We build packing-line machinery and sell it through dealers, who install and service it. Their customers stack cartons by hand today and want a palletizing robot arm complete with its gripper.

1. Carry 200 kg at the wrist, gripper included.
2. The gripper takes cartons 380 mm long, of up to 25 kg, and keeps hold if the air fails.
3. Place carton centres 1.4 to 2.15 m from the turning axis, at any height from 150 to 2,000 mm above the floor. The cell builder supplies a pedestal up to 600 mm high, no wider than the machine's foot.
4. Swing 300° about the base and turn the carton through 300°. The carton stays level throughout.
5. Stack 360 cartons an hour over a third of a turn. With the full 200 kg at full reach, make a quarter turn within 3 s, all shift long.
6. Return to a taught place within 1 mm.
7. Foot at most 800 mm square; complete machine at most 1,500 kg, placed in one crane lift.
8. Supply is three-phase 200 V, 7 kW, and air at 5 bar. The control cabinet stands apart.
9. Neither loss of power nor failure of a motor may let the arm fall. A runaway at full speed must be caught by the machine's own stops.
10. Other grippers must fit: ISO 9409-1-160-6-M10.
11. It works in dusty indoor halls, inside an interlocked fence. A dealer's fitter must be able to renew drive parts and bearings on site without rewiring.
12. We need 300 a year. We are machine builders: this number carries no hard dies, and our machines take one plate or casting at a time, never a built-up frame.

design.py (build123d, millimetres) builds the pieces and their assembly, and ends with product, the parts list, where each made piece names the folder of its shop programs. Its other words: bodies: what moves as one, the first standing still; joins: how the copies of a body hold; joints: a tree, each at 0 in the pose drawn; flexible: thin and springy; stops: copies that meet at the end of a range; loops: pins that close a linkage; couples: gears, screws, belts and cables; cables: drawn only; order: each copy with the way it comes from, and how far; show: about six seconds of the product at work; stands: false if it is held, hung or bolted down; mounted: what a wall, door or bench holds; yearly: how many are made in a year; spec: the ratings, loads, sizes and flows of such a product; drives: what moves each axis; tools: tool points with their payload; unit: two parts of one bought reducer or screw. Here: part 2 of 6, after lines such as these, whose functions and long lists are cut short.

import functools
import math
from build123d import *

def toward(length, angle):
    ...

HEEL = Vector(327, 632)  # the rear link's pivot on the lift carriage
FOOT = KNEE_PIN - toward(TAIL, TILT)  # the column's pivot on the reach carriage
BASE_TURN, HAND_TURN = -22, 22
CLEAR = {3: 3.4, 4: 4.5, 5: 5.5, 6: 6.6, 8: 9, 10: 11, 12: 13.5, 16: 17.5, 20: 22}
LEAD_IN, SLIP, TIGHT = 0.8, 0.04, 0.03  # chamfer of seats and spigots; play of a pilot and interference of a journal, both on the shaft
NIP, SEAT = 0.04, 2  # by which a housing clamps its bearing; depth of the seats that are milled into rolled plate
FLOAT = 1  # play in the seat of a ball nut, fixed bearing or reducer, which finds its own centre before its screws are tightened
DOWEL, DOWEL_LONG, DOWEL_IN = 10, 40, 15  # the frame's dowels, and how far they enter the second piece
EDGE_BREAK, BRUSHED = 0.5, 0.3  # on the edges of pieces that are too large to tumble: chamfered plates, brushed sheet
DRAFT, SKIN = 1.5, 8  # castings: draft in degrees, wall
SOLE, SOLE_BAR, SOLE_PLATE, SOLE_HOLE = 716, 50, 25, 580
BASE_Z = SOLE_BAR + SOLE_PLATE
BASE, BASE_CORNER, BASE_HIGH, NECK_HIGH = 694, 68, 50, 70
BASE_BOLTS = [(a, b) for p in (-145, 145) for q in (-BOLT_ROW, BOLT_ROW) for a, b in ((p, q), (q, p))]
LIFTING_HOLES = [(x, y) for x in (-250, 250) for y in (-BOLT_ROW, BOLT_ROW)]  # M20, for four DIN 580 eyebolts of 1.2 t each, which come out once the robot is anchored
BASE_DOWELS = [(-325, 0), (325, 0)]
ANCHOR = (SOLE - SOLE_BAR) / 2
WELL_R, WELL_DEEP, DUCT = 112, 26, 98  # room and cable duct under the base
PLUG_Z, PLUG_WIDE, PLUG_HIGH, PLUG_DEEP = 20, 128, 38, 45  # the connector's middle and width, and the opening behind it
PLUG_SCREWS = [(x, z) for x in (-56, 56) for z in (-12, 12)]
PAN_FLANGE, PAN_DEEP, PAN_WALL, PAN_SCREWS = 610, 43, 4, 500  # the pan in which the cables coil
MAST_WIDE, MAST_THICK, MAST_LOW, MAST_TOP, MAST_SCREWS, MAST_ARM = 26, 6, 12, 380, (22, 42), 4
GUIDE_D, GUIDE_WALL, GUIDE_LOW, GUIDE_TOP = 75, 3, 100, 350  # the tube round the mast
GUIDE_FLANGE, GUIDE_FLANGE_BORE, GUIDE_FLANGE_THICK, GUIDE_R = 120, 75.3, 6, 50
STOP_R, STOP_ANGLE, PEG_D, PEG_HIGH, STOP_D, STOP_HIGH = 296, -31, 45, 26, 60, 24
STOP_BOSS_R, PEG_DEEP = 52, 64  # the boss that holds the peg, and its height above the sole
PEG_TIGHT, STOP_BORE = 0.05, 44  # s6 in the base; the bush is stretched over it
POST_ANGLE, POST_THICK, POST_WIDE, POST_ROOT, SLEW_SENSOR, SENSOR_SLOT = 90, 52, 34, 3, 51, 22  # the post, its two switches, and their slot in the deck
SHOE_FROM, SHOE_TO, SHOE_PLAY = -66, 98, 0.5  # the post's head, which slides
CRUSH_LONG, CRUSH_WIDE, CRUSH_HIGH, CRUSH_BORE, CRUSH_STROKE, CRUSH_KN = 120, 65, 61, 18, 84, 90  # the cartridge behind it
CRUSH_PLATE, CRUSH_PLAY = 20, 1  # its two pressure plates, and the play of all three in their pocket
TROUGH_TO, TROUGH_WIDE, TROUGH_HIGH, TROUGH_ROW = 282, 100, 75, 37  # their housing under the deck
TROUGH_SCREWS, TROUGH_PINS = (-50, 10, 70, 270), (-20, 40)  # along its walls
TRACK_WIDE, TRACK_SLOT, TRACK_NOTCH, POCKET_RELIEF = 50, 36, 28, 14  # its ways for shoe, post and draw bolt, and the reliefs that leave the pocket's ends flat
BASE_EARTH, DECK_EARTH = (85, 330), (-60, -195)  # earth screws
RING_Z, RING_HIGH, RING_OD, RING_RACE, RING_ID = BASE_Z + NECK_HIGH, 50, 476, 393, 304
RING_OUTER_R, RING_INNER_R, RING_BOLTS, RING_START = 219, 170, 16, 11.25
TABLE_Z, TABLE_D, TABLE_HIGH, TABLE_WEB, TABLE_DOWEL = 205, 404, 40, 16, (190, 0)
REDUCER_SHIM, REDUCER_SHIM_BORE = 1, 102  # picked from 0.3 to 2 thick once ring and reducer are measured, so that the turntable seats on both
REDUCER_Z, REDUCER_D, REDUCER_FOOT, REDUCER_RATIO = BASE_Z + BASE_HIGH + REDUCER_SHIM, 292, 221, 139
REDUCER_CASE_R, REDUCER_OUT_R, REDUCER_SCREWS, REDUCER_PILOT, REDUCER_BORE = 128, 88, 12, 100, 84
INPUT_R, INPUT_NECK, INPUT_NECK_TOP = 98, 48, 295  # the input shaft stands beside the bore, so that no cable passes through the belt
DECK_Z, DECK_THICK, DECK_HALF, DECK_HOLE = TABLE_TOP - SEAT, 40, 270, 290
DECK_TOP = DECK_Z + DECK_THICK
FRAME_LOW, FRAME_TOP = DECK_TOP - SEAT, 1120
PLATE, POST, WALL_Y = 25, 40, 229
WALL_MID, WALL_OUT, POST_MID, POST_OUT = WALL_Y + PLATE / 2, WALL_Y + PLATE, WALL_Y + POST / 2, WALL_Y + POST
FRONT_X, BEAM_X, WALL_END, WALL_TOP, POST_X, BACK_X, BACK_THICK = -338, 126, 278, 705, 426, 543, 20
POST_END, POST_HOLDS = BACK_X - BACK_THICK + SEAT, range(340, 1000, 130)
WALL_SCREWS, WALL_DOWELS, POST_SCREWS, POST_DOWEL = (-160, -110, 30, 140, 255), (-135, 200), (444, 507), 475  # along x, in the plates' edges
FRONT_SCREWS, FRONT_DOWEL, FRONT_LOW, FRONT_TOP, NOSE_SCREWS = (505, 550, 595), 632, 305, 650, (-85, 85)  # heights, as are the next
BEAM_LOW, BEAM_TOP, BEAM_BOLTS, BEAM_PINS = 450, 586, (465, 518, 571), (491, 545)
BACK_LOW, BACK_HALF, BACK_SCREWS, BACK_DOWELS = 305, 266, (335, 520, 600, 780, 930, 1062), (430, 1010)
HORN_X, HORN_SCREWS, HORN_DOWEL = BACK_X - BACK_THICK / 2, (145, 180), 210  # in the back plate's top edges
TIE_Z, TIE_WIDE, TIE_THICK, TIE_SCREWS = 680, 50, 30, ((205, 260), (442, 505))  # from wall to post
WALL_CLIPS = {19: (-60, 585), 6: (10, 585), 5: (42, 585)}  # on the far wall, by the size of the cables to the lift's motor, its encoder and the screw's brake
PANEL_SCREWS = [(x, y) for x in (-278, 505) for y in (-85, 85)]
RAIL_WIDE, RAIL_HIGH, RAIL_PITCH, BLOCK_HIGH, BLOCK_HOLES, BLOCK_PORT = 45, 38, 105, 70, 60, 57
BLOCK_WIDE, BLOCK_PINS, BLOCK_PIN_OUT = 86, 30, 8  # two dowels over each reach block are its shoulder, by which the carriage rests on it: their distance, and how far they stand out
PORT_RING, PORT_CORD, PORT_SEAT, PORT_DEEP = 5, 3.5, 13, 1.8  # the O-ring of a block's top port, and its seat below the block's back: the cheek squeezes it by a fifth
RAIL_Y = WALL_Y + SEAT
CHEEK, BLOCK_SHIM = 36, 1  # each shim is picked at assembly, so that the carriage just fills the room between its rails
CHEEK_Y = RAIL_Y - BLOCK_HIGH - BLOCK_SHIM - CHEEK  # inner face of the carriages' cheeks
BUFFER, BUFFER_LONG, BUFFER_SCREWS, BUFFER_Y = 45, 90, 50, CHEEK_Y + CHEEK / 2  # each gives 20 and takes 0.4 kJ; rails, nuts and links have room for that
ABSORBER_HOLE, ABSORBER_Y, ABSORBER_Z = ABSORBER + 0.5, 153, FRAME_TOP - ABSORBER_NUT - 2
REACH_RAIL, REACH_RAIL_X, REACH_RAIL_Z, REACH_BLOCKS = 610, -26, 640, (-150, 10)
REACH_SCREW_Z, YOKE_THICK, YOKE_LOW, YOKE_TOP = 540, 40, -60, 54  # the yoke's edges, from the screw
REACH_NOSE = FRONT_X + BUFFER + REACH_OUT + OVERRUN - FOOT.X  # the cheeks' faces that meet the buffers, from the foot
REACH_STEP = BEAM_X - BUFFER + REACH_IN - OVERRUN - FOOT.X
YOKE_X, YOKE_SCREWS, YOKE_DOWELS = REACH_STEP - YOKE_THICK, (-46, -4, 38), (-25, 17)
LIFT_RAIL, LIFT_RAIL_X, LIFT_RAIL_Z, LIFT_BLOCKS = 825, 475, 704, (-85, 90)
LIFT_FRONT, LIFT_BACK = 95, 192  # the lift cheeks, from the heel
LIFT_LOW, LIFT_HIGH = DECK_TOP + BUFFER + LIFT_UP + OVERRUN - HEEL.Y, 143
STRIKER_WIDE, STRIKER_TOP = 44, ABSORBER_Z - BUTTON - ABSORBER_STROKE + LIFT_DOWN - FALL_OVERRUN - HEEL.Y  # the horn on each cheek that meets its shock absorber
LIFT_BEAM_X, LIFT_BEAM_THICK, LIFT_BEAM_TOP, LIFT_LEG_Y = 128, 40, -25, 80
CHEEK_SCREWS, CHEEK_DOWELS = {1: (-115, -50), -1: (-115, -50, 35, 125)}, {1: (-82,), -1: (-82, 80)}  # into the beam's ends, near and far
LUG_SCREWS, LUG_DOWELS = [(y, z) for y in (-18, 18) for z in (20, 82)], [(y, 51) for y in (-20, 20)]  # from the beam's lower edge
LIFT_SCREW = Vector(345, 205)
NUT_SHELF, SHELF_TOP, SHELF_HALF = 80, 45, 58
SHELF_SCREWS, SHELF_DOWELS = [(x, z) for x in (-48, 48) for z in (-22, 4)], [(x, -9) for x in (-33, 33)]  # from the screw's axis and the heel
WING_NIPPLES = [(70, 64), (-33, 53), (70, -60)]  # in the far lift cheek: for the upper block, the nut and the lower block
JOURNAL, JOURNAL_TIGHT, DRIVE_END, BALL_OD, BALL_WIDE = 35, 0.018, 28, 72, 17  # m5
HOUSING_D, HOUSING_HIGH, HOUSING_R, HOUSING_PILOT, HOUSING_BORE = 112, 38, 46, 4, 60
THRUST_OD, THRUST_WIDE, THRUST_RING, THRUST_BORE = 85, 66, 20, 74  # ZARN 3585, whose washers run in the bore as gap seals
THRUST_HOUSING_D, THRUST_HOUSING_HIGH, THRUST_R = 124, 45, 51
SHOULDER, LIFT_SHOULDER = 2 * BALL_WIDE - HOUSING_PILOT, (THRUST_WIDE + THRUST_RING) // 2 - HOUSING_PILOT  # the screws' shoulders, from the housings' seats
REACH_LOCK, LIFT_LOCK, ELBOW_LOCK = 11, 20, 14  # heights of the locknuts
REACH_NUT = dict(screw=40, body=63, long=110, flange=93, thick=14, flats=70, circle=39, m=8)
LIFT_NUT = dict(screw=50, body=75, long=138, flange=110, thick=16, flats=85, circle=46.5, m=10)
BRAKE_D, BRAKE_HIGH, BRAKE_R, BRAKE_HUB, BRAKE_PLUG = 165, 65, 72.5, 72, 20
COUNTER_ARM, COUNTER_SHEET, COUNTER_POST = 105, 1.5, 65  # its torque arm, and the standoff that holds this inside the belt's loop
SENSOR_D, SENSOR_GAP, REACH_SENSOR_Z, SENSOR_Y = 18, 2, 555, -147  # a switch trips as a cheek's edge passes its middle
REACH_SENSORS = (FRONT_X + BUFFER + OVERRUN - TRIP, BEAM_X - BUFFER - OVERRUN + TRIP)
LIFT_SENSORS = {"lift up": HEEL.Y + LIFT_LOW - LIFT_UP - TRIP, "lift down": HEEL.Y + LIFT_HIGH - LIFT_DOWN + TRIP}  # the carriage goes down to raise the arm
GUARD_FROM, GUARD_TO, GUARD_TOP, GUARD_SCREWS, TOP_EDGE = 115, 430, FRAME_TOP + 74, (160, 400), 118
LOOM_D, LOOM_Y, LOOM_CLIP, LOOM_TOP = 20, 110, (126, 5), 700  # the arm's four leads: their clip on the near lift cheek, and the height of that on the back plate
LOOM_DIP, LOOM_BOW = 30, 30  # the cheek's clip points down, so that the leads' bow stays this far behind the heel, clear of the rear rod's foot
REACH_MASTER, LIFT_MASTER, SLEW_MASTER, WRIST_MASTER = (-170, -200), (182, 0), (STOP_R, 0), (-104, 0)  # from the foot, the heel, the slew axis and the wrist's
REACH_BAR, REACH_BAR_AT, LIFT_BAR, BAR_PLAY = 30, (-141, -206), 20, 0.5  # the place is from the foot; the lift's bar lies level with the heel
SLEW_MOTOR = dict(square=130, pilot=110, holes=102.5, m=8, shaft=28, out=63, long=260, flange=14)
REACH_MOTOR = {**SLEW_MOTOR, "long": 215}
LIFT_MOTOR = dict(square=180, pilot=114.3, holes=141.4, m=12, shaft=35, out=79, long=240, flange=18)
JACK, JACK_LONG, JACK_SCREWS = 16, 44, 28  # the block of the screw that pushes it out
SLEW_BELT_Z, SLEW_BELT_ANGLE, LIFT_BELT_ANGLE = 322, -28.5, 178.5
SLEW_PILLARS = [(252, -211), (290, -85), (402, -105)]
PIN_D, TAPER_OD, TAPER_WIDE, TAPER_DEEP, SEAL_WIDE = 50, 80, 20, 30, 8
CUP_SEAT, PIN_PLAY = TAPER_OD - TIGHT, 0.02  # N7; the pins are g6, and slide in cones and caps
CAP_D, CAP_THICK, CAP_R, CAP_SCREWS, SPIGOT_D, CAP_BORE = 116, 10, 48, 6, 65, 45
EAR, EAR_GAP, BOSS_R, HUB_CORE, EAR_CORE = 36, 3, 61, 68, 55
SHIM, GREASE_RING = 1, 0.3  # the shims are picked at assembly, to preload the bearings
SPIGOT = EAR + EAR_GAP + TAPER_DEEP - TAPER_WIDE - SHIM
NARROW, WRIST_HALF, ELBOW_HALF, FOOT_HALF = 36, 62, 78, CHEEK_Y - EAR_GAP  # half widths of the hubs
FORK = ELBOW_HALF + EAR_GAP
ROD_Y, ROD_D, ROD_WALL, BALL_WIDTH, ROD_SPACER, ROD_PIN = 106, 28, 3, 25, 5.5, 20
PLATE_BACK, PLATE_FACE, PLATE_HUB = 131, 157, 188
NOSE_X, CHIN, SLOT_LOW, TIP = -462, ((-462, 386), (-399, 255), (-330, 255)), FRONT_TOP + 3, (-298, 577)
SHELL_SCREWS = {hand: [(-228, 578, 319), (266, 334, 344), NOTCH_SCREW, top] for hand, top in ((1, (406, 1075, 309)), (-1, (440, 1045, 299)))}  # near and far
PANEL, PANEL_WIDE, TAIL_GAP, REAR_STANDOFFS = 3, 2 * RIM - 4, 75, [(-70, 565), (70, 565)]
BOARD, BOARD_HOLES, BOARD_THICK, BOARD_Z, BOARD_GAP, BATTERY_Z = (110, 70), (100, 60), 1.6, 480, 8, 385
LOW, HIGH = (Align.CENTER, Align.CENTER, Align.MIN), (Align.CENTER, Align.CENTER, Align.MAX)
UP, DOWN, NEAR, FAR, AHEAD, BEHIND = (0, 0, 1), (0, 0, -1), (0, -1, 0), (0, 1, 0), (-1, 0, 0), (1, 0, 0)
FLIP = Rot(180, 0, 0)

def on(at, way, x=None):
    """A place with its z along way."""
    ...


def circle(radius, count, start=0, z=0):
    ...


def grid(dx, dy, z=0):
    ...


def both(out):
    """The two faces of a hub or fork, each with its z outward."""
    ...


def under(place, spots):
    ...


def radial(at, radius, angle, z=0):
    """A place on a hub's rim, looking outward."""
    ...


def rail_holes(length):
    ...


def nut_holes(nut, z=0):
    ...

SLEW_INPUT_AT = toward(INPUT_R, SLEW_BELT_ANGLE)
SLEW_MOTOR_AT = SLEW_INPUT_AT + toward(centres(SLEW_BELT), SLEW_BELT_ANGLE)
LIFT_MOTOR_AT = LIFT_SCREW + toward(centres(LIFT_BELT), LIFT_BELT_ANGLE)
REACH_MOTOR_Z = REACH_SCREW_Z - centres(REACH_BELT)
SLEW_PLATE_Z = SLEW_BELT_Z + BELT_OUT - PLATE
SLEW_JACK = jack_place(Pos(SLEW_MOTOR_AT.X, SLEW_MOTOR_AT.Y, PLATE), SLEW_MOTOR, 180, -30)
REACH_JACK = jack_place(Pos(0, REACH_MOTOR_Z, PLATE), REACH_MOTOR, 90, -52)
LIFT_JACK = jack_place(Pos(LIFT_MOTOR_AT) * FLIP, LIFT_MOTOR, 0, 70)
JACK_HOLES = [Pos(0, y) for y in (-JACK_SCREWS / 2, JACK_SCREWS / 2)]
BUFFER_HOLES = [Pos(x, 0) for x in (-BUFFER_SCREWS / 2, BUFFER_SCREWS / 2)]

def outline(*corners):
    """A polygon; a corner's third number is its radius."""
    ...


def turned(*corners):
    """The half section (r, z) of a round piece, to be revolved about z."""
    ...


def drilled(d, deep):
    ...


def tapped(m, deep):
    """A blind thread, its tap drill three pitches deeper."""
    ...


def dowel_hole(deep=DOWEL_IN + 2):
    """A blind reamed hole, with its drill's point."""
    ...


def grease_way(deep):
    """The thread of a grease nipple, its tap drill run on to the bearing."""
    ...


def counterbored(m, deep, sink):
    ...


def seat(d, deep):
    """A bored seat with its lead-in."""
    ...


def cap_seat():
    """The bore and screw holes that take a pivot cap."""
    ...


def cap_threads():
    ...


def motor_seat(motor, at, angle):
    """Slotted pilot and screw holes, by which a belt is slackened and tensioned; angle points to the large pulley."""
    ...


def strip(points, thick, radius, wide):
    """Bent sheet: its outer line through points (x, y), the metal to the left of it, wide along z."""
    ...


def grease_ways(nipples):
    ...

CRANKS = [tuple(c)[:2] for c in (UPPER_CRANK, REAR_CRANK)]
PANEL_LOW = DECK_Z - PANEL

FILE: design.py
NOSE_LINE = [(FRONT_X, SLOT_LOW), (NOSE_X, SLOT_LOW), CHIN[0], (CHIN[2][0] + 13, PANEL_LOW), (-258, PANEL_LOW)]
TAIL_LINE = [(485, PANEL_LOW), (BACK_X + TAIL_GAP + PANEL, PANEL_LOW), (BACK_X + TAIL_GAP + PANEL, 750)]
TAIL_VENTS = [(z, 150, 10) for z in range(620, 733, 28)]


def cut_edges(panel):
    """The edges of a bent panel's two sides and two ends."""
    return (panel.faces().filter_by(Plane.XY) + panel.faces().filter_by(lambda face: abs(face.area - PANEL * PANEL_WIDE) < 0.01)).edges()


def make_nose_panel():  # its top is bent back over the reach belt
    with BuildPart() as panel:
        strip(NOSE_LINE, PANEL, PANEL, PANEL_WIDE)
        chamfer(cut_edges(panel), BRUSHED)
        with Locations(*[on((x, PANEL_LOW, y), NEAR) for x, y in PANEL_SCREWS[:2]]):
            drilled(CLEAR[8], PANEL)
        with Locations(*[on((FRONT_X - PLATE / 2, SLOT_LOW, y), FAR) for y in NOSE_SCREWS]):
            drilled(CLEAR[6], PANEL)
    return panel.part


def make_tail_panel():
    with BuildPart() as panel:
        strip(TAIL_LINE, PANEL, PANEL, PANEL_WIDE)
        chamfer(cut_edges(panel), BRUSHED)
        with Locations(*[on((x, PANEL_LOW, y), NEAR) for x, y in PANEL_SCREWS[2:]], *[on((TAIL_LINE[-1][0], z, y), BEHIND) for y, z in REAR_STANDOFFS]):
            drilled(CLEAR[8], PANEL)
        with BuildSketch(Plane((TAIL_LINE[-1][0], 0, 0), x_dir=UP, z_dir=AHEAD)):
            for z, long, wide in TAIL_VENTS:
                with Locations((0, z)):
                    SlotOverall(long, wide)
        extrude(amount=PANEL, mode=Mode.SUBTRACT)
        chamfer(panel.edges(Select.LAST).filter_by(Plane.YZ), BRUSHED)
    return panel.part


GUARD_MID = (GUARD_FROM + GUARD_TO) / 2
GUARD_LINE = [(170, GUARD_TOP), (TOP_EDGE - PANEL, GUARD_TOP), (TOP_EDGE - PANEL, FRAME_TOP)]


def make_belt_guard():  # shields the lift belt from the slot between the shells
    with BuildPart() as guard:
        strip(GUARD_LINE, PANEL, PANEL, GUARD_TO - GUARD_FROM)
        with Locations(*[on((TOP_EDGE - PANEL, FRAME_TOP + PLATE / 2, x - GUARD_MID), AHEAD) for x in GUARD_SCREWS]):
            drilled(CLEAR[6], PANEL)
    return guard.part


# Sole and base, square to the base's edges


def make_sole_bar():
    with BuildPart() as bar:
        Box(SOLE - SOLE_BAR, SOLE_BAR, SOLE_BAR, align=(Align.MAX, Align.CENTER, Align.MIN))
        with Locations((-SOLE_BAR / 2, 0, SOLE_BAR)):
            drilled(CLEAR[20], SOLE_BAR)  # for a floor anchor
    return bar.part


def make_sole_plate():
    with BuildPart() as plate:
        Box(SOLE, SOLE, SOLE_PLATE, align=LOW)
        chamfer(plate.edges().group_by(Axis.Z)[-1], EDGE_BREAK)
        with Locations((0, 0, SOLE_PLATE)):
            drilled(SOLE_HOLE, SOLE_PLATE)
            with Locations(*grid(2 * ANCHOR, 2 * ANCHOR)):
                drilled(CLEAR[20], SOLE_PLATE)
            with Locations(*BASE_BOLTS):
                drilled(20, SOLE_PLATE)
            with Locations(*BASE_DOWELS):
                drilled(DOWEL, SOLE_PLATE)
        with Locations(*[at * FLIP for at in grid(PAN_SCREWS, PAN_SCREWS)]):
            tapped(6, 12)
    return plate.part


def pan_form(outward):
    """The cable pan's inside, mouth down on z = 0; with outward, its outside."""
    r = SOLE_HOLE / 2 + 0.88 * outward  # the side thins as it is drawn
    return Solid.revolve(turned((0, 0), (r + 30, 0), (r + 30, 0.01 + outward), (r, 0.01 + outward, 8 - outward), (r - 3, PAN_DEEP + outward, 6 + outward), (0, PAN_DEEP + outward)), 360, Axis.Z)


def make_cable_pan():
    with BuildPart() as pan:
        Box(PAN_FLANGE, PAN_FLANGE, PAN_WALL, align=LOW)
        add(pan_form(PAN_WALL))
        add(pan_form(0), mode=Mode.SUBTRACT)
        Box(PAN_FLANGE, PAN_FLANGE, 2 * PAN_DEEP, align=LOW, mode=Mode.INTERSECT)
        with Locations(*grid(PAN_SCREWS, PAN_SCREWS, PAN_WALL)):
            drilled(CLEAR[6], PAN_WALL)
    return pan.part


GUIDE_HOLES = circle(GUIDE_R, 4, SLEW_BELT_ANGLE + 45)
MAST_ARM_LINE = [(MAST_THICK / 2, MAST_WIDE / 2), (MAST_THICK / 2, -73), (37, -107), (64, -107)]
MAST_ARM_Z, MAST_ARM_WIDE = sum(MAST_SCREWS) / 2, 40


def make_guide_tube():  # turns with the cables, and keeps them off the still bores of reducer and base, and off the slew pulley
    with BuildPart() as tube:
        with BuildSketch():
            Circle(GUIDE_D / 2)
            Circle(GUIDE_D / 2 - GUIDE_WALL, mode=Mode.SUBTRACT)
        extrude(amount=GUIDE_TOP - GUIDE_LOW)
    return tube.part


def make_guide_flange():  # holds it on the turntable
    with BuildPart() as flange:
        with BuildSketch():
            Circle(GUIDE_FLANGE / 2)
            Circle(GUIDE_FLANGE_BORE / 2, mode=Mode.SUBTRACT)
            with Locations(*GUIDE_HOLES):
                Circle(CLEAR[6] / 2, mode=Mode.SUBTRACT)
        extrude(amount=GUIDE_FLANGE_THICK)
    return flange.part


def make_cable_mast():  # is welded across the guide tube at both its mouths, and turns the cables that are tied to its two tongues
    web = GUIDE_D / 2 - GUIDE_WALL - 0.25
    edge = [(MAST_WIDE / 2, MAST_LOW, 3), (MAST_WIDE / 2, GUIDE_LOW, 10), (web, GUIDE_LOW), (web, GUIDE_TOP), (MAST_WIDE / 2, GUIDE_TOP, 10), (MAST_WIDE / 2, MAST_TOP, 6)]
    with BuildPart() as mast:
        extrude(outline(*edge, *[(-y, *rest) for y, *rest in edge[::-1]]), amount=MAST_THICK)
        with Locations(*[(0, z, MAST_THICK) for z in MAST_SCREWS]):
            drilled(6, MAST_THICK)
    return mast.part


def make_mast_arm():  # leads them round into their coil
    with BuildPart() as arm:
        strip(MAST_ARM_LINE, MAST_ARM, 3 * MAST_ARM, MAST_ARM_WIDE)
        with Locations(*[on((MAST_THICK / 2, 0, z - MAST_ARM_Z), AHEAD) for z in MAST_SCREWS]):
            drilled(CLEAR[6], MAST_ARM)
    return arm.part


STOP_PLACE = Rot(0, 0, STOP_ANGLE - BASE_TURN) * Pos(STOP_R, 0, PEG_DEEP)
BASE_FIELD = BASE_HIGH - 3  # the top as cast, between its machined pads


def base_body(stock=0):
    h, c = BASE / 2, BASE / 2 - BASE_CORNER
    with BuildPart() as body:
        plan = outline(*[(x, y, 8) for x, y in ((h, -c), (h, c), (c, h), (-c, h), (-h, c), (-h, -c), (-c, -h), (c, -h))])
        extrude(plan, amount=BASE_FIELD, taper=DRAFT)
        if stock:
            extrude(plan, amount=-stock)
        top = NECK_HIGH + 4 + stock
        revolve(turned((0, 40), (260, 40), (260, BASE_FIELD), (RING_OD / 2 + 3, NECK_HIGH - 6), (RING_OD / 2 + 2, top), (190, top), (186, BASE_FIELD, 6), (130, BASE_FIELD),
                       (129.4 - 0.2 * stock, BASE_HIGH + stock), (0, BASE_HIGH + stock)), Axis.Z)
        for radius, pads in ((25, [(x, y, 40) for x, y in BASE_BOLTS + LIFTING_HOLES]), (12, [(*BASE_EARTH, 40)])):
            with Locations(*pads):
                Cone(radius, radius - 0.2 * (BASE_HIGH - 40 + stock), BASE_HIGH - 40 + stock, align=LOW)
        with Locations(STOP_PLACE * Pos(0, 0, 40 - PEG_DEEP)):
            Cone(STOP_BOSS_R, STOP_BOSS_R - 0.1 * (PEG_DEEP - 40 + stock), PEG_DEEP - 40 + stock, align=LOW)
        with Locations((0, BASE / 2 - 10, -stock)):  # pad for the connector
            Box(PLUG_WIDE + 10, 2 * (12 + stock), BASE_FIELD + stock, align=LOW)
    return body.part


def base_core(stock=0):
    with BuildPart() as core:
        with Locations((0, 0, -40)):
            Cylinder(WELL_R, 40 + WELL_DEEP - stock, align=LOW)
            Cylinder(REDUCER_PILOT / 2 - 6, 150, align=LOW)
            Box(DUCT, BASE / 2 + 50, 40 + WELL_DEEP - 4, align=(Align.CENTER, Align.MIN, Align.MIN))
        with Locations((0, BASE / 2 - PLUG_DEEP, -40)):
            Box(DUCT, PLUG_DEEP + 50, 40 + PLUG_HIGH, align=(Align.CENTER, Align.MIN, Align.MIN))
    return core.part


def make_base():
    with BuildPart() as base:
        add(base_body())
        add(base_core(), mode=Mode.SUBTRACT)
        revolve(turned((RING_RACE / 2 + 0.9, NECK_HIGH), (260, NECK_HIGH), (260, 90), (RING_RACE / 2 + 0.9, 90)), Axis.Z, mode=Mode.SUBTRACT)
        with Locations((0, 0, BASE_HIGH)):
            seat(REDUCER_PILOT + FLOAT, BASE_HIGH)
            with Locations(*circle(REDUCER_OUT_R, REDUCER_SCREWS, 15)):
                drilled(CLEAR[12], BASE_HIGH)
            with Locations(*BASE_BOLTS):
                drilled(CLEAR[20], BASE_HIGH)
            with Locations(*LIFTING_HOLES):
                drilled(20, BASE_HIGH)
        with Locations(*circle(RING_OUTER_R, RING_BOLTS, RING_START, NECK_HIGH)):
            tapped(16, 30)
        with Locations(STOP_PLACE):
            seat(PEG_D, PEG_DEEP)
        with Locations(*[Pos(*at) * FLIP for at in BASE_DOWELS]):
            dowel_hole()
        with Locations((*BASE_EARTH, BASE_HIGH)):
            tapped(6, 12)
        with Locations(*[on((x, BASE / 2 + 2, PLUG_Z + z), FAR) for x, z in PLUG_SCREWS]):
            tapped(5, 12)
    return base.part


def make_reducer_shim():
    with BuildPart() as shim:
        with BuildSketch():
            Circle(REDUCER_FOOT / 2)
            Circle(REDUCER_SHIM_BORE / 2, mode=Mode.SUBTRACT)
            with Locations(*circle(REDUCER_OUT_R, REDUCER_SCREWS, 15)):
                Circle(CLEAR[12] / 2, mode=Mode.SUBTRACT)
        extrude(amount=REDUCER_SHIM)
    return shim.part


TABLE_LIP, TABLE_BORE, TABLE_NECK = 4, GUIDE_D + 1, INPUT_NECK + 2
TABLE_SECTION = [(TABLE_BORE / 2, TABLE_HIGH - TABLE_WEB), (REDUCER_D / 2, TABLE_HIGH - TABLE_WEB), (REDUCER_D / 2, -5 + LEAD_IN), (REDUCER_D / 2 + LEAD_IN, -5), (RING_ID / 2 - LEAD_IN, -5),
                 ((RING_ID - SLIP) / 2, -5 + LEAD_IN), ((RING_ID - SLIP) / 2, 0), (TABLE_D / 2, 0), (TABLE_D / 2, TABLE_HIGH), (DECK_HOLE / 2 - 0.05, TABLE_HIGH),
                 (DECK_HOLE / 2 - 0.05, TABLE_HIGH + TABLE_LIP - LEAD_IN), (DECK_HOLE / 2 - 0.05 - LEAD_IN, TABLE_HIGH + TABLE_LIP), (140, TABLE_HIGH + TABLE_LIP), (140, TABLE_HIGH), (TABLE_BORE / 2, TABLE_HIGH)]


def make_turntable():
    with BuildPart() as table:
        revolve(turned(*TABLE_SECTION), Axis.Z)
        with Locations(*circle(RING_INNER_R, RING_BOLTS, RING_START, TABLE_HIGH)):
            drilled(CLEAR[16], TABLE_HIGH)
        with Locations(*circle(REDUCER_CASE_R, REDUCER_SCREWS, 15, TABLE_HIGH)):
            drilled(CLEAR[12], TABLE_WEB)
        with Locations((SLEW_INPUT_AT.X, SLEW_INPUT_AT.Y, TABLE_HIGH)):
            drilled(TABLE_NECK, TABLE_WEB)
        with Locations(*under(Pos(0, 0, TABLE_HIGH), GUIDE_HOLES)):
            drilled(6, TABLE_WEB)
        with Locations((*TABLE_DOWEL, TABLE_HIGH)):
            dowel_hole(DOWEL_LONG - DOWEL_IN)
    return table.part


# The slew's stop. Four degrees past either end of the swing the post meets the peg, whose bush cushions a bump at jogging speed.
# In a runaway the post's shoe slides along its housing and crushes a honeycomb cartridge between two plates, as in a railway draft gear: one way the shoe
# pushes the front plate and the end wall holds the rear one; the other way the draw bolt pulls the rear plate and two shoulders hold the front one.
# Cartridge and bush are then renewed. The deck is the housing's lid; the faces on which the shoe slides are left bare, and greased with molybdenum disulphide paste.

POST_AT = Rot(0, 0, POST_ANGLE - 90) * Pos(0, STOP_R)  # its x lies along the peg's path
POST_LONG, POST_SENSORS, SENSOR_RUN = DECK_Z - BASE_Z - PEG_DEEP - 5, circle(SLEW_SENSOR, 2, 180), SLEW_SENSOR + CRUSH_STROKE
TRACK_DEEP, POCKET_WIDE, STACK = CRUSH_HIGH + CRUSH_PLAY, CRUSH_WIDE + CRUSH_PLAY, CRUSH_LONG + 2 * CRUSH_PLATE
SHOE_WIDE, SHOE_HIGH, SHOE_END = TRACK_WIDE - SHOE_PLAY, TRACK_DEEP - SHOE_PLAY, on((SHOE_TO, 0, -TRACK_DEEP / 2), BEHIND, FAR)
POCKET_FROM, POCKET_TO = SHOE_TO - CRUSH_PLAY / 2, SHOE_TO + STACK + CRUSH_PLAY / 2
POCKET_ENDS = (POCKET_FROM + POCKET_RELIEF / 2, POCKET_TO - POCKET_RELIEF / 2)
TROUGH_HOLES = [Pos(x, k * TROUGH_ROW) for x in TROUGH_SCREWS for k in (-1, 1)]
TROUGH_DOWELS = [Pos(x, k * TROUGH_ROW) for x, k in zip(TROUGH_PINS, (-1, 1))]
PEG_SECTION = [(0, -PEG_DEEP), (PEG_D / 2 - 1, -PEG_DEEP), ((PEG_D + PEG_TIGHT) / 2, 3 - PEG_DEEP), ((PEG_D + PEG_TIGHT) / 2, PEG_HIGH - 1), (PEG_D / 2 - 1, PEG_HIGH), (0, PEG_HIGH)]


def make_stop_post():
    """The deck's underside lies on z = 0."""
    with BuildPart() as post:
        with Locations(((SHOE_FROM + SHOE_TO) / 2, 0, -TRACK_DEEP)):
            Box(SHOE_TO - SHOE_FROM, SHOE_WIDE, SHOE_HIGH, align=LOW)
        chamfer(post.edges().filter_by(Plane.XY), EDGE_BREAK)
        with Locations((0, 0, -TRACK_DEEP)):
            Box(POST_THICK, POST_WIDE, POST_LONG - TRACK_DEEP, align=HIGH)
        fillet(post.edges(Select.LAST).filter_by(Axis.Y).group_by(Axis.Z)[-1], POST_ROOT)
        with Locations(*POST_SENSORS):
            drilled(SENSOR_D, TRACK_DEEP)
        with Locations(SHOE_END):
            tapped(16, 24)
    return post.part


def make_stop_housing():
    """The deck's underside lies on z = 0."""
    with BuildPart() as housing:
        with Locations(((SHOE_FROM + TROUGH_TO) / 2, 0)):
            Box(TROUGH_TO - SHOE_FROM, TROUGH_WIDE, TROUGH_HIGH, align=HIGH)
        chamfer(housing.edges().filter_by(Plane.XY), EDGE_BREAK)
        with BuildSketch():
            for start, end, wide in ((SHOE_FROM, POCKET_FROM, TRACK_WIDE), (POCKET_FROM, POCKET_TO, POCKET_WIDE), (POCKET_TO, TROUGH_TO, TRACK_NOTCH)):
                with Locations(((start + end) / 2, 0)):
                    Rectangle(end - start, wide)
            with Locations(*[(x, 0) for x in POCKET_ENDS]):
                SlotCenterToCenter(POCKET_WIDE, POCKET_RELIEF, rotation=90)
        extrude(amount=-TRACK_DEEP, mode=Mode.SUBTRACT)
        with BuildSketch():
            SlotCenterToCenter(2 * SENSOR_RUN, TRACK_SLOT)
        extrude(amount=-TROUGH_HIGH, mode=Mode.SUBTRACT)
        with Locations(*[Pos(0, 0, -TROUGH_HIGH) * at * FLIP for at in TROUGH_HOLES]):  # the heads are sunk, to pass over the peg
            counterbored(12, TROUGH_HIGH, 13)
        with Locations(*TROUGH_DOWELS):
            dowel_hole(DOWEL_LONG - DOWEL_IN)
    return housing.part


def make_pressure_plate():
    with BuildPart() as plate:
        Box(CRUSH_WIDE, CRUSH_HIGH, CRUSH_PLATE, align=LOW)
        with Locations((0, 0, CRUSH_PLATE)):
            drilled(CLEAR[16], CRUSH_PLATE)
    return plate.part


def make_stop_peg():
    with BuildPart() as peg:
        revolve(turned(*PEG_SECTION), Axis.Z)
        with Locations((0, 0, PEG_HIGH)):  # for the mastering pin
            dowel_hole()
    return peg.part




def housing_seat(bore, bearing, thick):
    """The bore and recess for a ball screw's fixed bearing, which can shift in both with its housing."""
    drilled(bore + FLOAT, thick)
    seat(bearing + FLOAT, HOUSING_PILOT)


def buffer_threads(places):
    with Locations(*[place * at for place in places for at in BUFFER_HOLES]):
        tapped(8, 16)


def jack_threads(place):
    with Locations(*under(place, JACK_HOLES)):
        tapped(6, 12)


WALL_FEET = [(x, y) for x in WALL_SCREWS for y in (-WALL_MID, WALL_MID)]
POST_FEET = [(x, y) for x in POST_SCREWS for y in (-POST_MID, POST_MID)]
DECK_DOWELS = [(x, k * y) for x, y in ((WALL_DOWELS[0], WALL_MID), (POST_DOWEL, POST_MID)) for k in (-1, 1)]
DECK_DIAMONDS = [(WALL_DOWELS[1], k * WALL_MID) for k in (-1, 1)]
DECK_BUFFERS = [Pos(LIFT_RAIL_X, y, DECK_THICK) for y in (-BUFFER_Y, BUFFER_Y)]
DECK_LANE, RING_SEAT, THRUST_PAD = (WALL_Y - 2, POST_OUT + 3), TABLE_D + 4, THRUST_HOUSING_D + 4
DECK_LOBE = STOP_R + TROUGH_WIDE / 2 + 2  # over the stop's housing

def make_deck():
    end = POST_END + 2
    with BuildPart() as deck:
        plan = outline((end, -DECK_HALF, 4), (end, DECK_HALF, 4), (370, DECK_HALF, 20), (290, DECK_LOBE, 20), (-140, DECK_LOBE, 20), (-190, DECK_HALF - 8, 20),
                       (-292, 140, 20), (-292, -140, 20), (-190, -DECK_HALF, 20))
        extrude(plan, amount=DECK_THICK)
        chamfer(deck.edges().filter_by(Plane.XY), EDGE_BREAK)
        with Locations(*[(0, k * sum(DECK_LANE) / 2, DECK_THICK) for k in (-1, 1)]):  # seats of the walls and posts
            Box(2000, DECK_LANE[1] - DECK_LANE[0], SEAT, align=HIGH, mode=Mode.SUBTRACT)
        with Locations((0, 0, DECK_THICK)):
            drilled(DECK_HOLE, DECK_THICK)
            with Locations(*circle(RING_INNER_R, RING_BOLTS, RING_START)):
                drilled(CLEAR[16], DECK_THICK)
            with Locations(*DECK_DOWELS, *DECK_DIAMONDS):
                dowel_hole(SEAT + DOWEL_LONG - DOWEL_IN)
            with Locations(TABLE_DOWEL, SLEW_MASTER):
                drilled(DOWEL, DECK_THICK)
            with Locations(DECK_EARTH):
                tapped(6, 12)
            with Locations(*SLEW_PILLARS):
                tapped(12, 28)
            with Locations(LIFT_SCREW):
                drilled(THRUST_PAD, SEAT)
        with Locations((LIFT_SCREW.X, LIFT_SCREW.Y, DECK_THICK - SEAT)):
            housing_seat(THRUST_BORE, THRUST_OD, DECK_THICK)
            with Locations(*circle(THRUST_R, 6)):
                tapped(8, 18)
        buffer_threads(DECK_BUFFERS)
        for m, feet in ((12, WALL_FEET), (16, POST_FEET)):
            with Locations(*[Pos(*at) * FLIP for at in feet]):
                counterbored(m, DECK_THICK, m + 1)
        with Locations(FLIP):
            drilled(RING_SEAT, SEAT)
        with Locations(Pos(LIFT_SCREW) * FLIP):
            add(cap_threads(), mode=Mode.SUBTRACT)
        with BuildSketch(POST_AT):  # the switches ride on the post's shoe
            SlotCenterToCenter(2 * SENSOR_RUN, SENSOR_SLOT)
        extrude(amount=DECK_THICK, mode=Mode.SUBTRACT)
        with Locations(*[POST_AT * at * FLIP for at in TROUGH_HOLES]):
            tapped(12, 26)
        with Locations(*[POST_AT * at * FLIP for at in TROUGH_DOWELS]):
            dowel_hole()
        with Locations(*[Pos(*at) * FLIP for at in PANEL_SCREWS]):
            tapped(8, 16)
    return deck.part


def standoffs(hand):
    """Where a shell's standoffs stand on wall and post, and their lengths."""
    return [(x, z, foot, out - foot) for x, z, out in SHELL_SCREWS[hand] for foot in [POST_OUT if x > WALL_END else WALL_OUT]]


def wall(plan, thick, hand, rail, rail_holes_at, more):
    """A side plate with its rail seat, the inner face on z = 0; hand 1 lies on the near side."""
    with BuildPart() as plate:
        extrude(plan, amount=thick)
        with Locations(rail):
            Box(2000, RAIL_WIDE + 0.1, SEAT, align=LOW, mode=Mode.SUBTRACT)
        with Locations(*[rail * Pos(x, 0, thick) for x in rail_holes_at], *[(x, TIE_Z, thick) for x in TIE_SCREWS[thick == POST]]):
            drilled(12, thick)
        with Locations(*[(x, z, thick) for x, z, foot, _ in standoffs(hand) if foot == WALL_Y + thick]):
            tapped(8, 16)
        more()
        if hand < 0:
            mirror(about=Plane.XY, mode=Mode.REPLACE)
    return plate.part


def small_ear(d):
    """From a small P-clip's screw to the middle of its cable."""
    return d / 2 + 8


BEAM_LANE = PLATE + 3


def side_wall(hand):
    with BuildSketch() as plan:
        add(outline((-205, FRAME_LOW), (WALL_END, FRAME_LOW), (WALL_END, WALL_TOP, 10), (FRONT_X, WALL_TOP, 10), (FRONT_X, 485)))
        add(outline((-150, 350, 30), (70, 350, 30), (70, 525, 30), (-190, 525, 30), (-215, 460, 30)), mode=Mode.SUBTRACT)

    def more():
        with Locations((BEAM_X + PLATE / 2, 0)):  # the cross beam's seat
            Box(BEAM_LANE, 2000, SEAT, align=LOW, mode=Mode.SUBTRACT)
        with Locations(*[on((x, FRAME_LOW, PLATE / 2), NEAR) for x in WALL_SCREWS]):
            tapped(12, 25)
        with Locations(*[on((FRONT_X, z, PLATE / 2), AHEAD) for z in FRONT_SCREWS]):
            tapped(10, 25)
        with Locations(*[on((x, FRAME_LOW, PLATE / 2), NEAR) for x in WALL_DOWELS], on((FRONT_X, FRONT_DOWEL, PLATE / 2), AHEAD)):
            dowel_hole()
        with Locations(*[(BEAM_X + PLATE / 2, z, PLATE) for z in BEAM_BOLTS]):
            drilled(CLEAR[10], PLATE)
        with Locations(*[(BEAM_X + PLATE / 2, z, PLATE) for z in BEAM_PINS], *[FOOT + Vector(*REACH_MASTER, PLATE)] * (hand > 0)):
            drilled(DOWEL, PLATE)
        if hand > 0:
            with Locations(FOOT + Vector(*REACH_BAR_AT, PLATE)):
                drilled(REACH_BAR + BAR_PLAY, PLATE)
        else:
            with Locations(*[(x, REACH_SENSOR_Z, PLATE) for x in REACH_SENSORS]):
                drilled(SENSOR_D, PLATE)
            with Locations(*[(x + small_ear(d), z, PLATE) for d, (x, z) in WALL_CLIPS.items()]):
                tapped(5, 11)

    return wall(plan.sketch, PLATE, hand, Pos(REACH_RAIL_X, REACH_RAIL_Z), rail_holes(REACH_RAIL), more)


def make_near_wall():
    return side_wall(1)


def make_far_wall():
    return side_wall(-1)


def rail_post(hand):
    ends = ((FRAME_LOW, NEAR), (FRAME_TOP, FAR))

    def more():
        with Locations(*[on((x, z, POST / 2), way) for x in POST_SCREWS for z, way in ends]):
            tapped(16, 32)
        with Locations(*[on((POST_END, z, POST / 2), BEHIND) for z in BACK_SCREWS]):
            tapped(12, 25)
        with Locations(*[on((POST_DOWEL, z, POST / 2), way) for z, way in ends], *[on((POST_END, z, POST / 2), BEHIND) for z in BACK_DOWELS]):
            dowel_hole()
        with Locations(*[(POST_X + 12, z, POST) for z in POST_HOLDS]):  # by these it is screwed down for milling
            drilled(CLEAR[8], POST)
        if hand > 0:
            with Locations(HEEL + Vector(*LIFT_MASTER, POST)):
                drilled(DOWEL, POST)

    x, z, _ = SHELL_SCREWS[hand][-1]
    ear = [(POST_X, z + 22), (x - 16, z + 22, 10), (x - 16, z - 16, 10), (POST_X, z - 50)] if x < POST_X else []  # for the shell's top screw
    plan = outline((POST_X, FRAME_LOW), (POST_END, FRAME_LOW), (POST_END, FRAME_TOP), (POST_X, FRAME_TOP), *ear)
    return wall(plan, POST, hand, Pos(LIFT_RAIL_X, LIFT_RAIL_Z) * Rot(0, 0, 90), rail_holes(LIFT_RAIL), more)


def make_near_post():
    return rail_post(1)


def make_far_post():
    return rail_post(-1)


TIE_FROM, TIE_TO, TIE_STEP = TIE_SCREWS[0][0] - 18, TIE_SCREWS[1][1] + 16, POST_X - 4


def make_tie_bar():
    """Lies on the wall at z = 0, and is stepped over the thicker post."""
    with BuildPart() as bar:
        with Locations((TIE_FROM, 0)):
            Box(TIE_TO - TIE_FROM, TIE_WIDE, TIE_THICK, align=(Align.MIN, Align.CENTER, Align.MIN))
        with Locations((TIE_STEP, 0)):
            Box(TIE_TO - TIE_STEP, TIE_WIDE, POST - PLATE, align=(Align.MIN, Align.CENTER, Align.MIN), mode=Mode.SUBTRACT)
        with Locations(*[(x, 0, TIE_THICK) for x in TIE_SCREWS[0]]):
            counterbored(12, TIE_THICK, POST - PLATE)
        with Locations(*[(x, 0, TIE_THICK) for x in TIE_SCREWS[1]]):
            drilled(CLEAR[12], TIE_THICK)
    return bar.part


BATTERY_SCREWS = [(y, BATTERY_Z) for y in (-48, 48)]
BACK_CLIP = (LOOM_Y - small_ear(LOOM_D), LOOM_TOP)


def make_back_plate():
    w, gap, step = BACK_HALF, CHEEK_Y + 6, (BACK_CLIP[0] - 9, LOOM_TOP + 12)
    with BuildPart() as plate:
        plan = outline((-w, BACK_LOW), (w, BACK_LOW), (w, FRAME_TOP), (gap, FRAME_TOP), (gap, step[1], 4), (*step, 4), (step[0], 590, 30), (-gap, 590, 30), (-gap, FRAME_TOP), (-w, FRAME_TOP))
        extrude(plan, amount=BACK_THICK)
        with Locations(*[(k * (DECK_LANE[0] + 50), 0) for k in (-1, 1)]):  # seats of the posts
            Box(100, 3000, SEAT, align=LOW, mode=Mode.SUBTRACT)
        with Locations((0, 0, BACK_THICK)):
            with Locations(*[(y, z) for y in (-POST_MID, POST_MID) for z in BACK_SCREWS]):
                drilled(CLEAR[12], BACK_THICK)
            with Locations(*[(y, z) for y in (-POST_MID, POST_MID) for z in BACK_DOWELS]):
                drilled(DOWEL, BACK_THICK)
            with Locations(*[(SENSOR_Y, z) for z in LIFT_SENSORS.values()]):
                drilled(SENSOR_D, BACK_THICK)
            with Locations(*REAR_STANDOFFS):
                drilled(8, BACK_THICK)
            with Locations((BUFFER_Y, HEEL.Y)):
                drilled(LIFT_BAR + BAR_PLAY, BACK_THICK)
            with Locations(*BATTERY_SCREWS):
                tapped(4, 9)
            with Locations(*[Pos(0, BOARD_Z) * at for at in grid(*BOARD_HOLES)]):
                tapped(3, 8)
        with Locations(Pos(*BACK_CLIP) * FLIP):
            tapped(5, 11)
        with Locations(*[on((k * y, FRAME_TOP, BACK_THICK / 2), FAR) for k in (-1, 1) for y in HORN_SCREWS]):
            tapped(12, 25)
        with Locations(on((HORN_DOWEL, FRAME_TOP, BACK_THICK / 2), FAR)):
            dowel_hole()
    return plate.part


REACH_BUFFERS = [Pos(y, REACH_SCREW_Z) * Rot(0, 0, 90) for y in (-BUFFER_Y, BUFFER_Y)]  # on the front plate and on the cross beam


def make_cross_beam():
    with BuildPart() as beam:
        with Locations((0, BEAM_LOW)):
            Box(2 * RAIL_Y, BEAM_TOP - BEAM_LOW, PLATE, align=(Align.CENTER, Align.MIN, Align.MIN))
        with Locations((0, REACH_SCREW_Z, PLATE)):
            seat(BALL_OD, PLATE)
        buffer_threads([at * FLIP for at in REACH_BUFFERS])
        with Locations(*[on((k * RAIL_Y, z, PLATE / 2), (k, 0, 0)) for k in (-1, 1) for z in BEAM_BOLTS]):
            tapped(10, 25)
        with Locations(*[on((k * RAIL_Y, z, PLATE / 2), (k, 0, 0)) for k in (-1, 1) for z in BEAM_PINS]):
            dowel_hole()
    return beam.part


FRONT_HOLES = [(y, z) for y in (-WALL_MID, WALL_MID) for z in FRONT_SCREWS]


def make_front_plate():
    w = WALL_OUT
    with BuildPart() as plate:
        extrude(outline((-w, 488, 6), (-150, 470, 20), (-82, FRONT_LOW, 12), (82, FRONT_LOW, 12), (150, 470, 20), (w, 488, 6), (w, FRONT_TOP, 6), (-w, FRONT_TOP, 6)), amount=PLATE)
        extrude(motor_seat(REACH_MOTOR, (0, REACH_MOTOR_Z), 90), amount=PLATE, mode=Mode.SUBTRACT)
        with Locations((0, REACH_SCREW_Z, PLATE)):
            housing_seat(HOUSING_BORE, BALL_OD, PLATE)
        with Locations(*[Pos(0, REACH_SCREW_Z) * at * FLIP for at in circle(HOUSING_R, 6)]):
            counterbored(8, PLATE, 9)
        with Locations(*[Pos(*at) * FLIP for at in FRONT_HOLES]):
            counterbored(10, PLATE, 11)
        with Locations(*[(y, FRONT_DOWEL, PLATE) for y in (-WALL_MID, WALL_MID)]):
            drilled(DOWEL, PLATE)
        buffer_threads(under(Pos(0, 0, PLATE), REACH_BUFFERS))
        jack_threads(REACH_JACK)
        with Locations(*[on((y, FRONT_TOP, PLATE / 2), FAR) for y in NOSE_SCREWS]):
            tapped(6, 12)
    return plate.part


def head_holes(way):
    """A plate that lies on a post and on the back plate's horn, with a shock absorber through it; way is -1 on the near side."""
    with Locations(*[(x, way * POST_MID, PLATE) for x in POST_SCREWS]):
        drilled(CLEAR[16], PLATE)
    with Locations(*[(HORN_X, way * y, PLATE) for y in HORN_SCREWS]):
        drilled(CLEAR[12], PLATE)
    with Locations((POST_DOWEL, way * POST_MID, PLATE)):
        drilled(DOWEL, PLATE)
    with Locations((LIFT_RAIL_X, way * ABSORBER_Y, PLATE)):
        drilled(ABSORBER_HOLE, PLATE)


def make_top_plate():
    with BuildPart() as plate:
        extrude(outline((56, TOP_EDGE, 15), (BACK_X + 2, TOP_EDGE, 8), (BACK_X + 2, POST_OUT, 8), (400, 297, 30), (260, 300, 30), (56, 300, 15)), amount=PLATE)
        extrude(motor_seat(LIFT_MOTOR, LIFT_MOTOR_AT, LIFT_BELT_ANGLE - 180), amount=PLATE, mode=Mode.SUBTRACT)
        with Locations((LIFT_SCREW.X, LIFT_SCREW.Y, PLATE)):
            seat(BALL_OD, PLATE)
            with Locations(*circle(BRAKE_R, 3, 0), Pos(-COUNTER_ARM, 0)):
                drilled(8, PLATE)
        head_holes(1)
        with Locations((HORN_X, HORN_DOWEL, PLATE)):
            drilled(DOWEL, PLATE)
        jack_threads(LIFT_JACK)
        with Locations(*[on((x, TOP_EDGE, PLATE / 2), NEAR) for x in GUARD_SCREWS]):
            tapped(6, 12)
    return plate.part


def make_stop_plate():
    with BuildPart() as plate:
        extrude(outline(*[(x, -y, 8) for x, y in ((POST_X, CHEEK_Y), (POST_X, POST_OUT), (BACK_X + 2, POST_OUT), (BACK_X + 2, CHEEK_Y))]), amount=PLATE)
        head_holes(-1)
    return plate.part


def make_slew_motor_plate():
    with BuildPart() as plate:
        extrude(outline((236, -226, 10), (WALL_END + 3, -226, 6), (WALL_END + 3, -260, 8), (420, -260, 10), (420, -88, 15), (280, -66, 20), (236, -130, 20)), amount=PLATE)
        extrude(motor_seat(SLEW_MOTOR, SLEW_MOTOR_AT, SLEW_BELT_ANGLE + 180), amount=PLATE, mode=Mode.SUBTRACT)
        with Locations(*[(*at, PLATE) for at in SLEW_PILLARS]):
            drilled(CLEAR[12], PLATE)
        jack_threads(SLEW_JACK)
    return plate.part


JACK_SCREW_AT = on((JACK / 2, 0, JACK / 2), BEHIND, UP)


def make_jack_block():
    with BuildPart() as block:
        Box(JACK, JACK_LONG, JACK, align=LOW)
        with Locations(*under(Pos(0, 0, JACK), JACK_HOLES)):
            drilled(CLEAR[6], JACK)
        with Locations(JACK_SCREW_AT):
            drilled(8, JACK)
    return block.part


def tube_section(bore, d, long):
    c = LEAD_IN / 2
    return [(bore / 2, c), (bore / 2 + c, 0), (d / 2 - c, 0), (d / 2, c), (d / 2, long - c), (d / 2 - c, long), (bore / 2 + c, long), (bore / 2, long - c)]


def sleeve(section):
    with BuildPart() as part:
        revolve(turned(*section), Axis.Z)
    return part.part


PILLAR_SECTION = tube_section(CLEAR[12], 24, SLEW_PLATE_Z - DECK_TOP)


def make_motor_pillar():
    return sleeve(PILLAR_SECTION)


HOUSING_SECTION = [(BALL_OD / 2 + LEAD_IN, 0), (HOUSING_D / 2 - 1, 0), (HOUSING_D / 2, 1), (HOUSING_D / 2, HOUSING_HIGH - 1), (HOUSING_D / 2 - 1, HOUSING_HIGH), (HOUSING_BORE / 2 + 1, HOUSING_HIGH),
                   (HOUSING_BORE / 2, HOUSING_HIGH - 1), (HOUSING_BORE / 2, SHOULDER + SHIM - NIP), (BALL_OD / 2, SHOULDER + SHIM - NIP), (BALL_OD / 2, LEAD_IN)]
THRUST_SEAT, THRUST_LIP = THRUST_RING - HOUSING_PILOT - NIP, LIFT_NUT["screw"] / 2 + 1
THRUST_SECTION = [(THRUST_OD / 2 + LEAD_IN, 0), (THRUST_HOUSING_D / 2 - 1, 0), (THRUST_HOUSING_D / 2, 1), (THRUST_HOUSING_D / 2, THRUST_HOUSING_HIGH - 1), (THRUST_HOUSING_D / 2 - 1, THRUST_HOUSING_HIGH),
                  (THRUST_LIP + 1, THRUST_HOUSING_HIGH), (THRUST_LIP, THRUST_HOUSING_HIGH - 1), (THRUST_LIP, LIFT_SHOULDER + 2), (THRUST_BORE / 2, LIFT_SHOULDER + 2), (THRUST_BORE / 2, THRUST_SEAT),
                  (THRUST_OD / 2, THRUST_SEAT), (THRUST_OD / 2, LEAD_IN)]


def make_bearing_housing():
    with BuildPart() as housing:
        revolve(turned(*HOUSING_SECTION), Axis.Z)
        with Locations(*[at * FLIP for at in circle(HOUSING_R, 6)]):
            tapped(8, 21)
    return housing.part


def make_thrust_housing():
    with BuildPart() as housing:
        revolve(turned(*THRUST_SECTION), Axis.Z)
        with Locations(*circle(THRUST_R, 6, 0, THRUST_HOUSING_HIGH)):
            counterbored(8, THRUST_HOUSING_HIGH, 9)
    return housing.part


# Carriages, screwed and dowelled together from milled plates. A cheek's inner face lies on z = 0.

REACH_BLOCK_AT = [(x, REACH_RAIL_Z - FOOT.Y) for x in REACH_BLOCKS]
BLOCK_PIN_AT = [(x + k * BLOCK_PINS / 2, z + (BLOCK_WIDE + DOWEL) / 2) for x, z in REACH_BLOCK_AT for k in (-1, 1)]
LIFT_BLOCK_AT = [(LIFT_RAIL_X - HEEL.X, z) for z in LIFT_BLOCKS]
CHEEK_NIPPLES = [Pos(x + k * BLOCK_PORT, z) * FLIP for (x, z), k in zip(REACH_BLOCK_AT, (1, -1))]  # over the reach blocks' top ports
YOKE_AT = Pos(YOKE_X + YOKE_THICK / 2, REACH_SCREW_Z - FOOT.Y)
LIFT_BEAM_MID, SHELF_X = LIFT_BEAM_X + LIFT_BEAM_THICK / 2, LIFT_SCREW.X - HEEL.X
CHEEK_CLIP = Vector(LOOM_CLIP) + toward(small_ear(LOOM_D), LOOM_DIP - 90)


def block_screws(blocks):
    return [Pos(*block) * at for block in blocks for at in grid(BLOCK_HOLES, BLOCK_HOLES)]


def make_block_shim():
    with BuildPart() as shim:
        with BuildSketch():
            RectangleRounded(2 * BLOCK_PORT + 24, 84, 4)
            with Locations(*grid(BLOCK_HOLES, BLOCK_HOLES)):
                Circle(CLEAR[10] / 2, mode=Mode.SUBTRACT)
            with Locations(*circle(BLOCK_PORT, 2)):
                Circle(PORT_SEAT / 2, mode=Mode.SUBTRACT)
        extrude(amount=BLOCK_SHIM)
    return shim.part


def reach_cheek(hand):
    low, step = REACH_SCREW_Z + YOKE_LOW - FOOT.Y, REACH_SCREW_Z + YOKE_TOP - FOOT.Y
    top = [(62, -60, 40), (170, 30, 30), (170, 90, 34), (100, 90, 20)] if hand > 0 else [(62, 64, 55)]
    with BuildPart() as cheek:
        extrude(outline((REACH_NOSE, low, 4), (REACH_STEP, low, 4), (REACH_STEP, step, 6), (62, step, 8), *top, (-55, 64, 55), (-110, -45, 40), (REACH_NOSE, -72, 15)), amount=CHEEK)
        with Locations((0, 0, CHEEK)):
            cap_seat()
        with Locations(*[at * FLIP for at in block_screws(REACH_BLOCK_AT)]):
            counterbored(10, CHEEK, 11)
        with Locations(*under(YOKE_AT, [(0, z, CHEEK) for z in YOKE_SCREWS])):
            counterbored(12, CHEEK, 13)
        with Locations(*under(YOKE_AT, [(0, z, CHEEK) for z in YOKE_DOWELS]), *[(*at, CHEEK) for at in BLOCK_PIN_AT + [REACH_MASTER] * (hand > 0)]):
            drilled(DOWEL, CHEEK)
        with Locations(*CHEEK_NIPPLES):
            grease_way(CHEEK)
        if hand > 0:
            with Locations((*CRANKS[1], CHEEK)):
                drilled(ROD_PIN, CHEEK)
            with Locations((*REACH_BAR_AT, CHEEK)):
                drilled(REACH_BAR + BAR_PLAY, CHEEK)
        else:
            mirror(about=Plane.XY, mode=Mode.REPLACE)
    return cheek.part


def make_near_reach_cheek():
    return reach_cheek(1)


def make_far_reach_cheek():
    return reach_cheek(-1)


def make_reach_yoke():
    with BuildPart() as yoke:
        with Locations((0, YOKE_LOW)):
            Box(2 * CHEEK_Y, YOKE_TOP - YOKE_LOW, YOKE_THICK, align=(Align.CENTER, Align.MIN, Align.MIN))
        with Locations((0, 0, YOKE_THICK)):
            seat(REACH_NUT["body"] + FLOAT, YOKE_THICK)
            with Locations(*nut_holes(REACH_NUT)):
                tapped(8, 18)
        with Locations(*[on((k * CHEEK_Y, z, YOKE_THICK / 2), (k, 0, 0)) for k in (-1, 1) for z in YOKE_SCREWS]):
            tapped(12, 25)
        with Locations(*[on((k * CHEEK_Y, z, YOKE_THICK / 2), (k, 0, 0)) for k in (-1, 1) for z in YOKE_DOWELS]):
            dowel_hole()
    return yoke.part


def lift_cheek(hand):
    front = SHELF_X - SHELF_HALF - 6
    wing = [(LIFT_FRONT, 82, 10), (front, 82, 20), (front, -60, 20), (SHELF_X, -112, 20), (70, -112, 20)] if hand < 0 else []  # the far one carries the nut's shelf
    back, ahead = [LIFT_RAIL_X - HEEL.X + k * STRIKER_WIDE / 2 for k in (1, -1)]
    striker = [(back, LIFT_HIGH, 6), (back, STRIKER_TOP, 4), (ahead, STRIKER_TOP, 4), (ahead, LIFT_HIGH, 6)]
    with BuildPart() as cheek:
        extrude(outline((LIFT_FRONT, LIFT_LOW, 4), (LIFT_BACK, LIFT_LOW, 4), (LIFT_BACK, LIFT_HIGH, 4), *striker, (LIFT_FRONT, LIFT_HIGH, 4), *wing), amount=CHEEK)
        with Locations(*[at * FLIP for at in block_screws(LIFT_BLOCK_AT)]):
            counterbored(10, CHEEK, 11)
        with Locations(*[(LIFT_BEAM_MID, z, CHEEK) for z in CHEEK_SCREWS[hand]]):
            counterbored(16, CHEEK, 17)
        with Locations(*[(*at, CHEEK) for at in [(LIFT_BEAM_MID, z) for z in CHEEK_DOWELS[hand]] + ([LIFT_MASTER] if hand > 0 else [(SHELF_X + x, z) for x, z in SHELF_DOWELS])]):
            drilled(DOWEL, CHEEK)
        if hand > 0:
            with Locations(Pos(CHEEK_CLIP) * FLIP):
                tapped(5, 11)
        else:
            with Locations(*[Pos(SHELF_X + x, z) * FLIP for x, z in SHELF_SCREWS]):
                counterbored(12, CHEEK, 13)
            with Locations(on((LIFT_BACK, 0, CHEEK / 2), BEHIND)):
                drilled(LIFT_BAR + BAR_PLAY, 30)
            with Locations(*[Pos(*at) * FLIP for at in WING_NIPPLES]):
                grease_way(CHEEK)
            mirror(about=Plane.XY, mode=Mode.REPLACE)
    return cheek.part


def make_near_lift_cheek():
    return lift_cheek(1)


def make_far_lift_cheek():
    return lift_cheek(-1)


def make_lift_beam():
    """Its far end rises beside the rear link, and stiffens the cheek that carries the nut."""
    with BuildPart() as beam:
        extrude(outline((-CHEEK_Y, LIFT_LOW), (CHEEK_Y, LIFT_LOW), (CHEEK_Y, LIFT_HIGH), (LIFT_LEG_Y, LIFT_HIGH), (LIFT_LEG_Y, LIFT_BEAM_TOP, 25), (-CHEEK_Y, LIFT_BEAM_TOP)), amount=LIFT_BEAM_THICK)
        with Locations(*[(y, LIFT_LOW + z, LIFT_BEAM_THICK) for y, z in LUG_SCREWS]):
            counterbored(16, LIFT_BEAM_THICK, 17)
        with Locations(*[(y, LIFT_LOW + z, LIFT_BEAM_THICK) for y, z in LUG_DOWELS]):
            drilled(10, LIFT_BEAM_THICK)
        for hand in (1, -1):
            with Locations(*[on((-hand * CHEEK_Y, z, LIFT_BEAM_THICK / 2), (-hand, 0, 0)) for z in CHEEK_SCREWS[hand]]):
                tapped(16, 34)
            with Locations(*[on((-hand * CHEEK_Y, z, LIFT_BEAM_THICK / 2), (-hand, 0, 0)) for z in CHEEK_DOWELS[hand]]):
                dowel_hole()
    return beam.part


LUG_R = 58
LUG_NIPPLES = [(radial((0, 0), LUG_R, 180), LUG_R - HUB_CORE / 2 + 1)]


def make_lift_lug():
    with BuildPart() as lug:
        extrude(outline((LIFT_BEAM_X, LIFT_LOW), (LIFT_BEAM_X, LIFT_BEAM_TOP - 9), (45, LUG_R, 52), (-LUG_R, LUG_R, 52), (-LUG_R, -38, 52), (70, LIFT_LOW, 20)), amount=NARROW, both=True)
        with Locations((0, 0, NARROW)):
            drilled(HUB_CORE, 2 * NARROW)
        with Locations(*both(NARROW)):
            seat(CUP_SEAT, TAPER_DEEP)
        with Locations(*[on((LIFT_BEAM_X, LIFT_LOW + z, y), BEHIND) for y, z in LUG_SCREWS]):
            tapped(16, 30)
        with Locations(*[on((LIFT_BEAM_X, LIFT_LOW + z, y), BEHIND) for y, z in LUG_DOWELS]):
            drilled(10, 14)
        grease_ways(LUG_NIPPLES)
    return lug.part


SHELF_BACK = CHEEK_Y + CHEEK - LIFT_SCREW.Y


def make_nut_shelf():
    """Its top lies on z = 0, the screw on the axis."""
    with BuildPart() as shelf:
        extrude(outline((-SHELF_HALF, SHELF_BACK), (SHELF_HALF, SHELF_BACK), (SHELF_HALF, 46, 30), (-SHELF_HALF, 46, 30)), amount=-NUT_SHELF)
        seat(LIFT_NUT["body"] + FLOAT, NUT_SHELF)
        with Locations(*nut_holes(LIFT_NUT)):
            tapped(10, 21)
        with Locations(*[on((x, SHELF_BACK, z - SHELF_TOP), NEAR) for x, z in SHELF_SCREWS]):
            tapped(12, 25)
        with Locations(*[on((x, SHELF_BACK, z - SHELF_TOP), NEAR) for x, z in SHELF_DOWELS]):
            dowel_hole()
    return shelf.part


# Pivots. A cap's seat lies on z = 0; its spigot points to -z and presses on a bearing through a shim.

PIN_R = (PIN_D - PIN_PLAY) / 2
CAP_INSIDE = [(PIN_D / 2, CAP_BORE - SPIGOT), (PIN_D / 2, LEAD_IN - SPIGOT), (PIN_D / 2 + LEAD_IN, -SPIGOT)]
CAP_OUTSIDE = [(SPIGOT_D / 2 - 1.5, -SPIGOT), ((SPIGOT_D - SLIP) / 2, 3 - SPIGOT), ((SPIGOT_D - SLIP) / 2, 0), (CAP_D / 2 - 0.5, 0), (CAP_D / 2, 0.5), (CAP_D / 2, CAP_THICK - 1.5), (CAP_D / 2 - 1.5, CAP_THICK)]
CAP_SECTION = [(0, CAP_BORE - SPIGOT), *CAP_INSIDE, *CAP_OUTSIDE, (0, CAP_THICK)]
STUB_FROM = PLATE_BACK - FORK - EAR  # the trunnion's journal, on which the elbow plate turns
STUB_TO, STUB_END = STUB_FROM + 2 * TAPER_WIDE + 4, STUB_FROM + 2 * TAPER_WIDE + 5 + ELBOW_LOCK
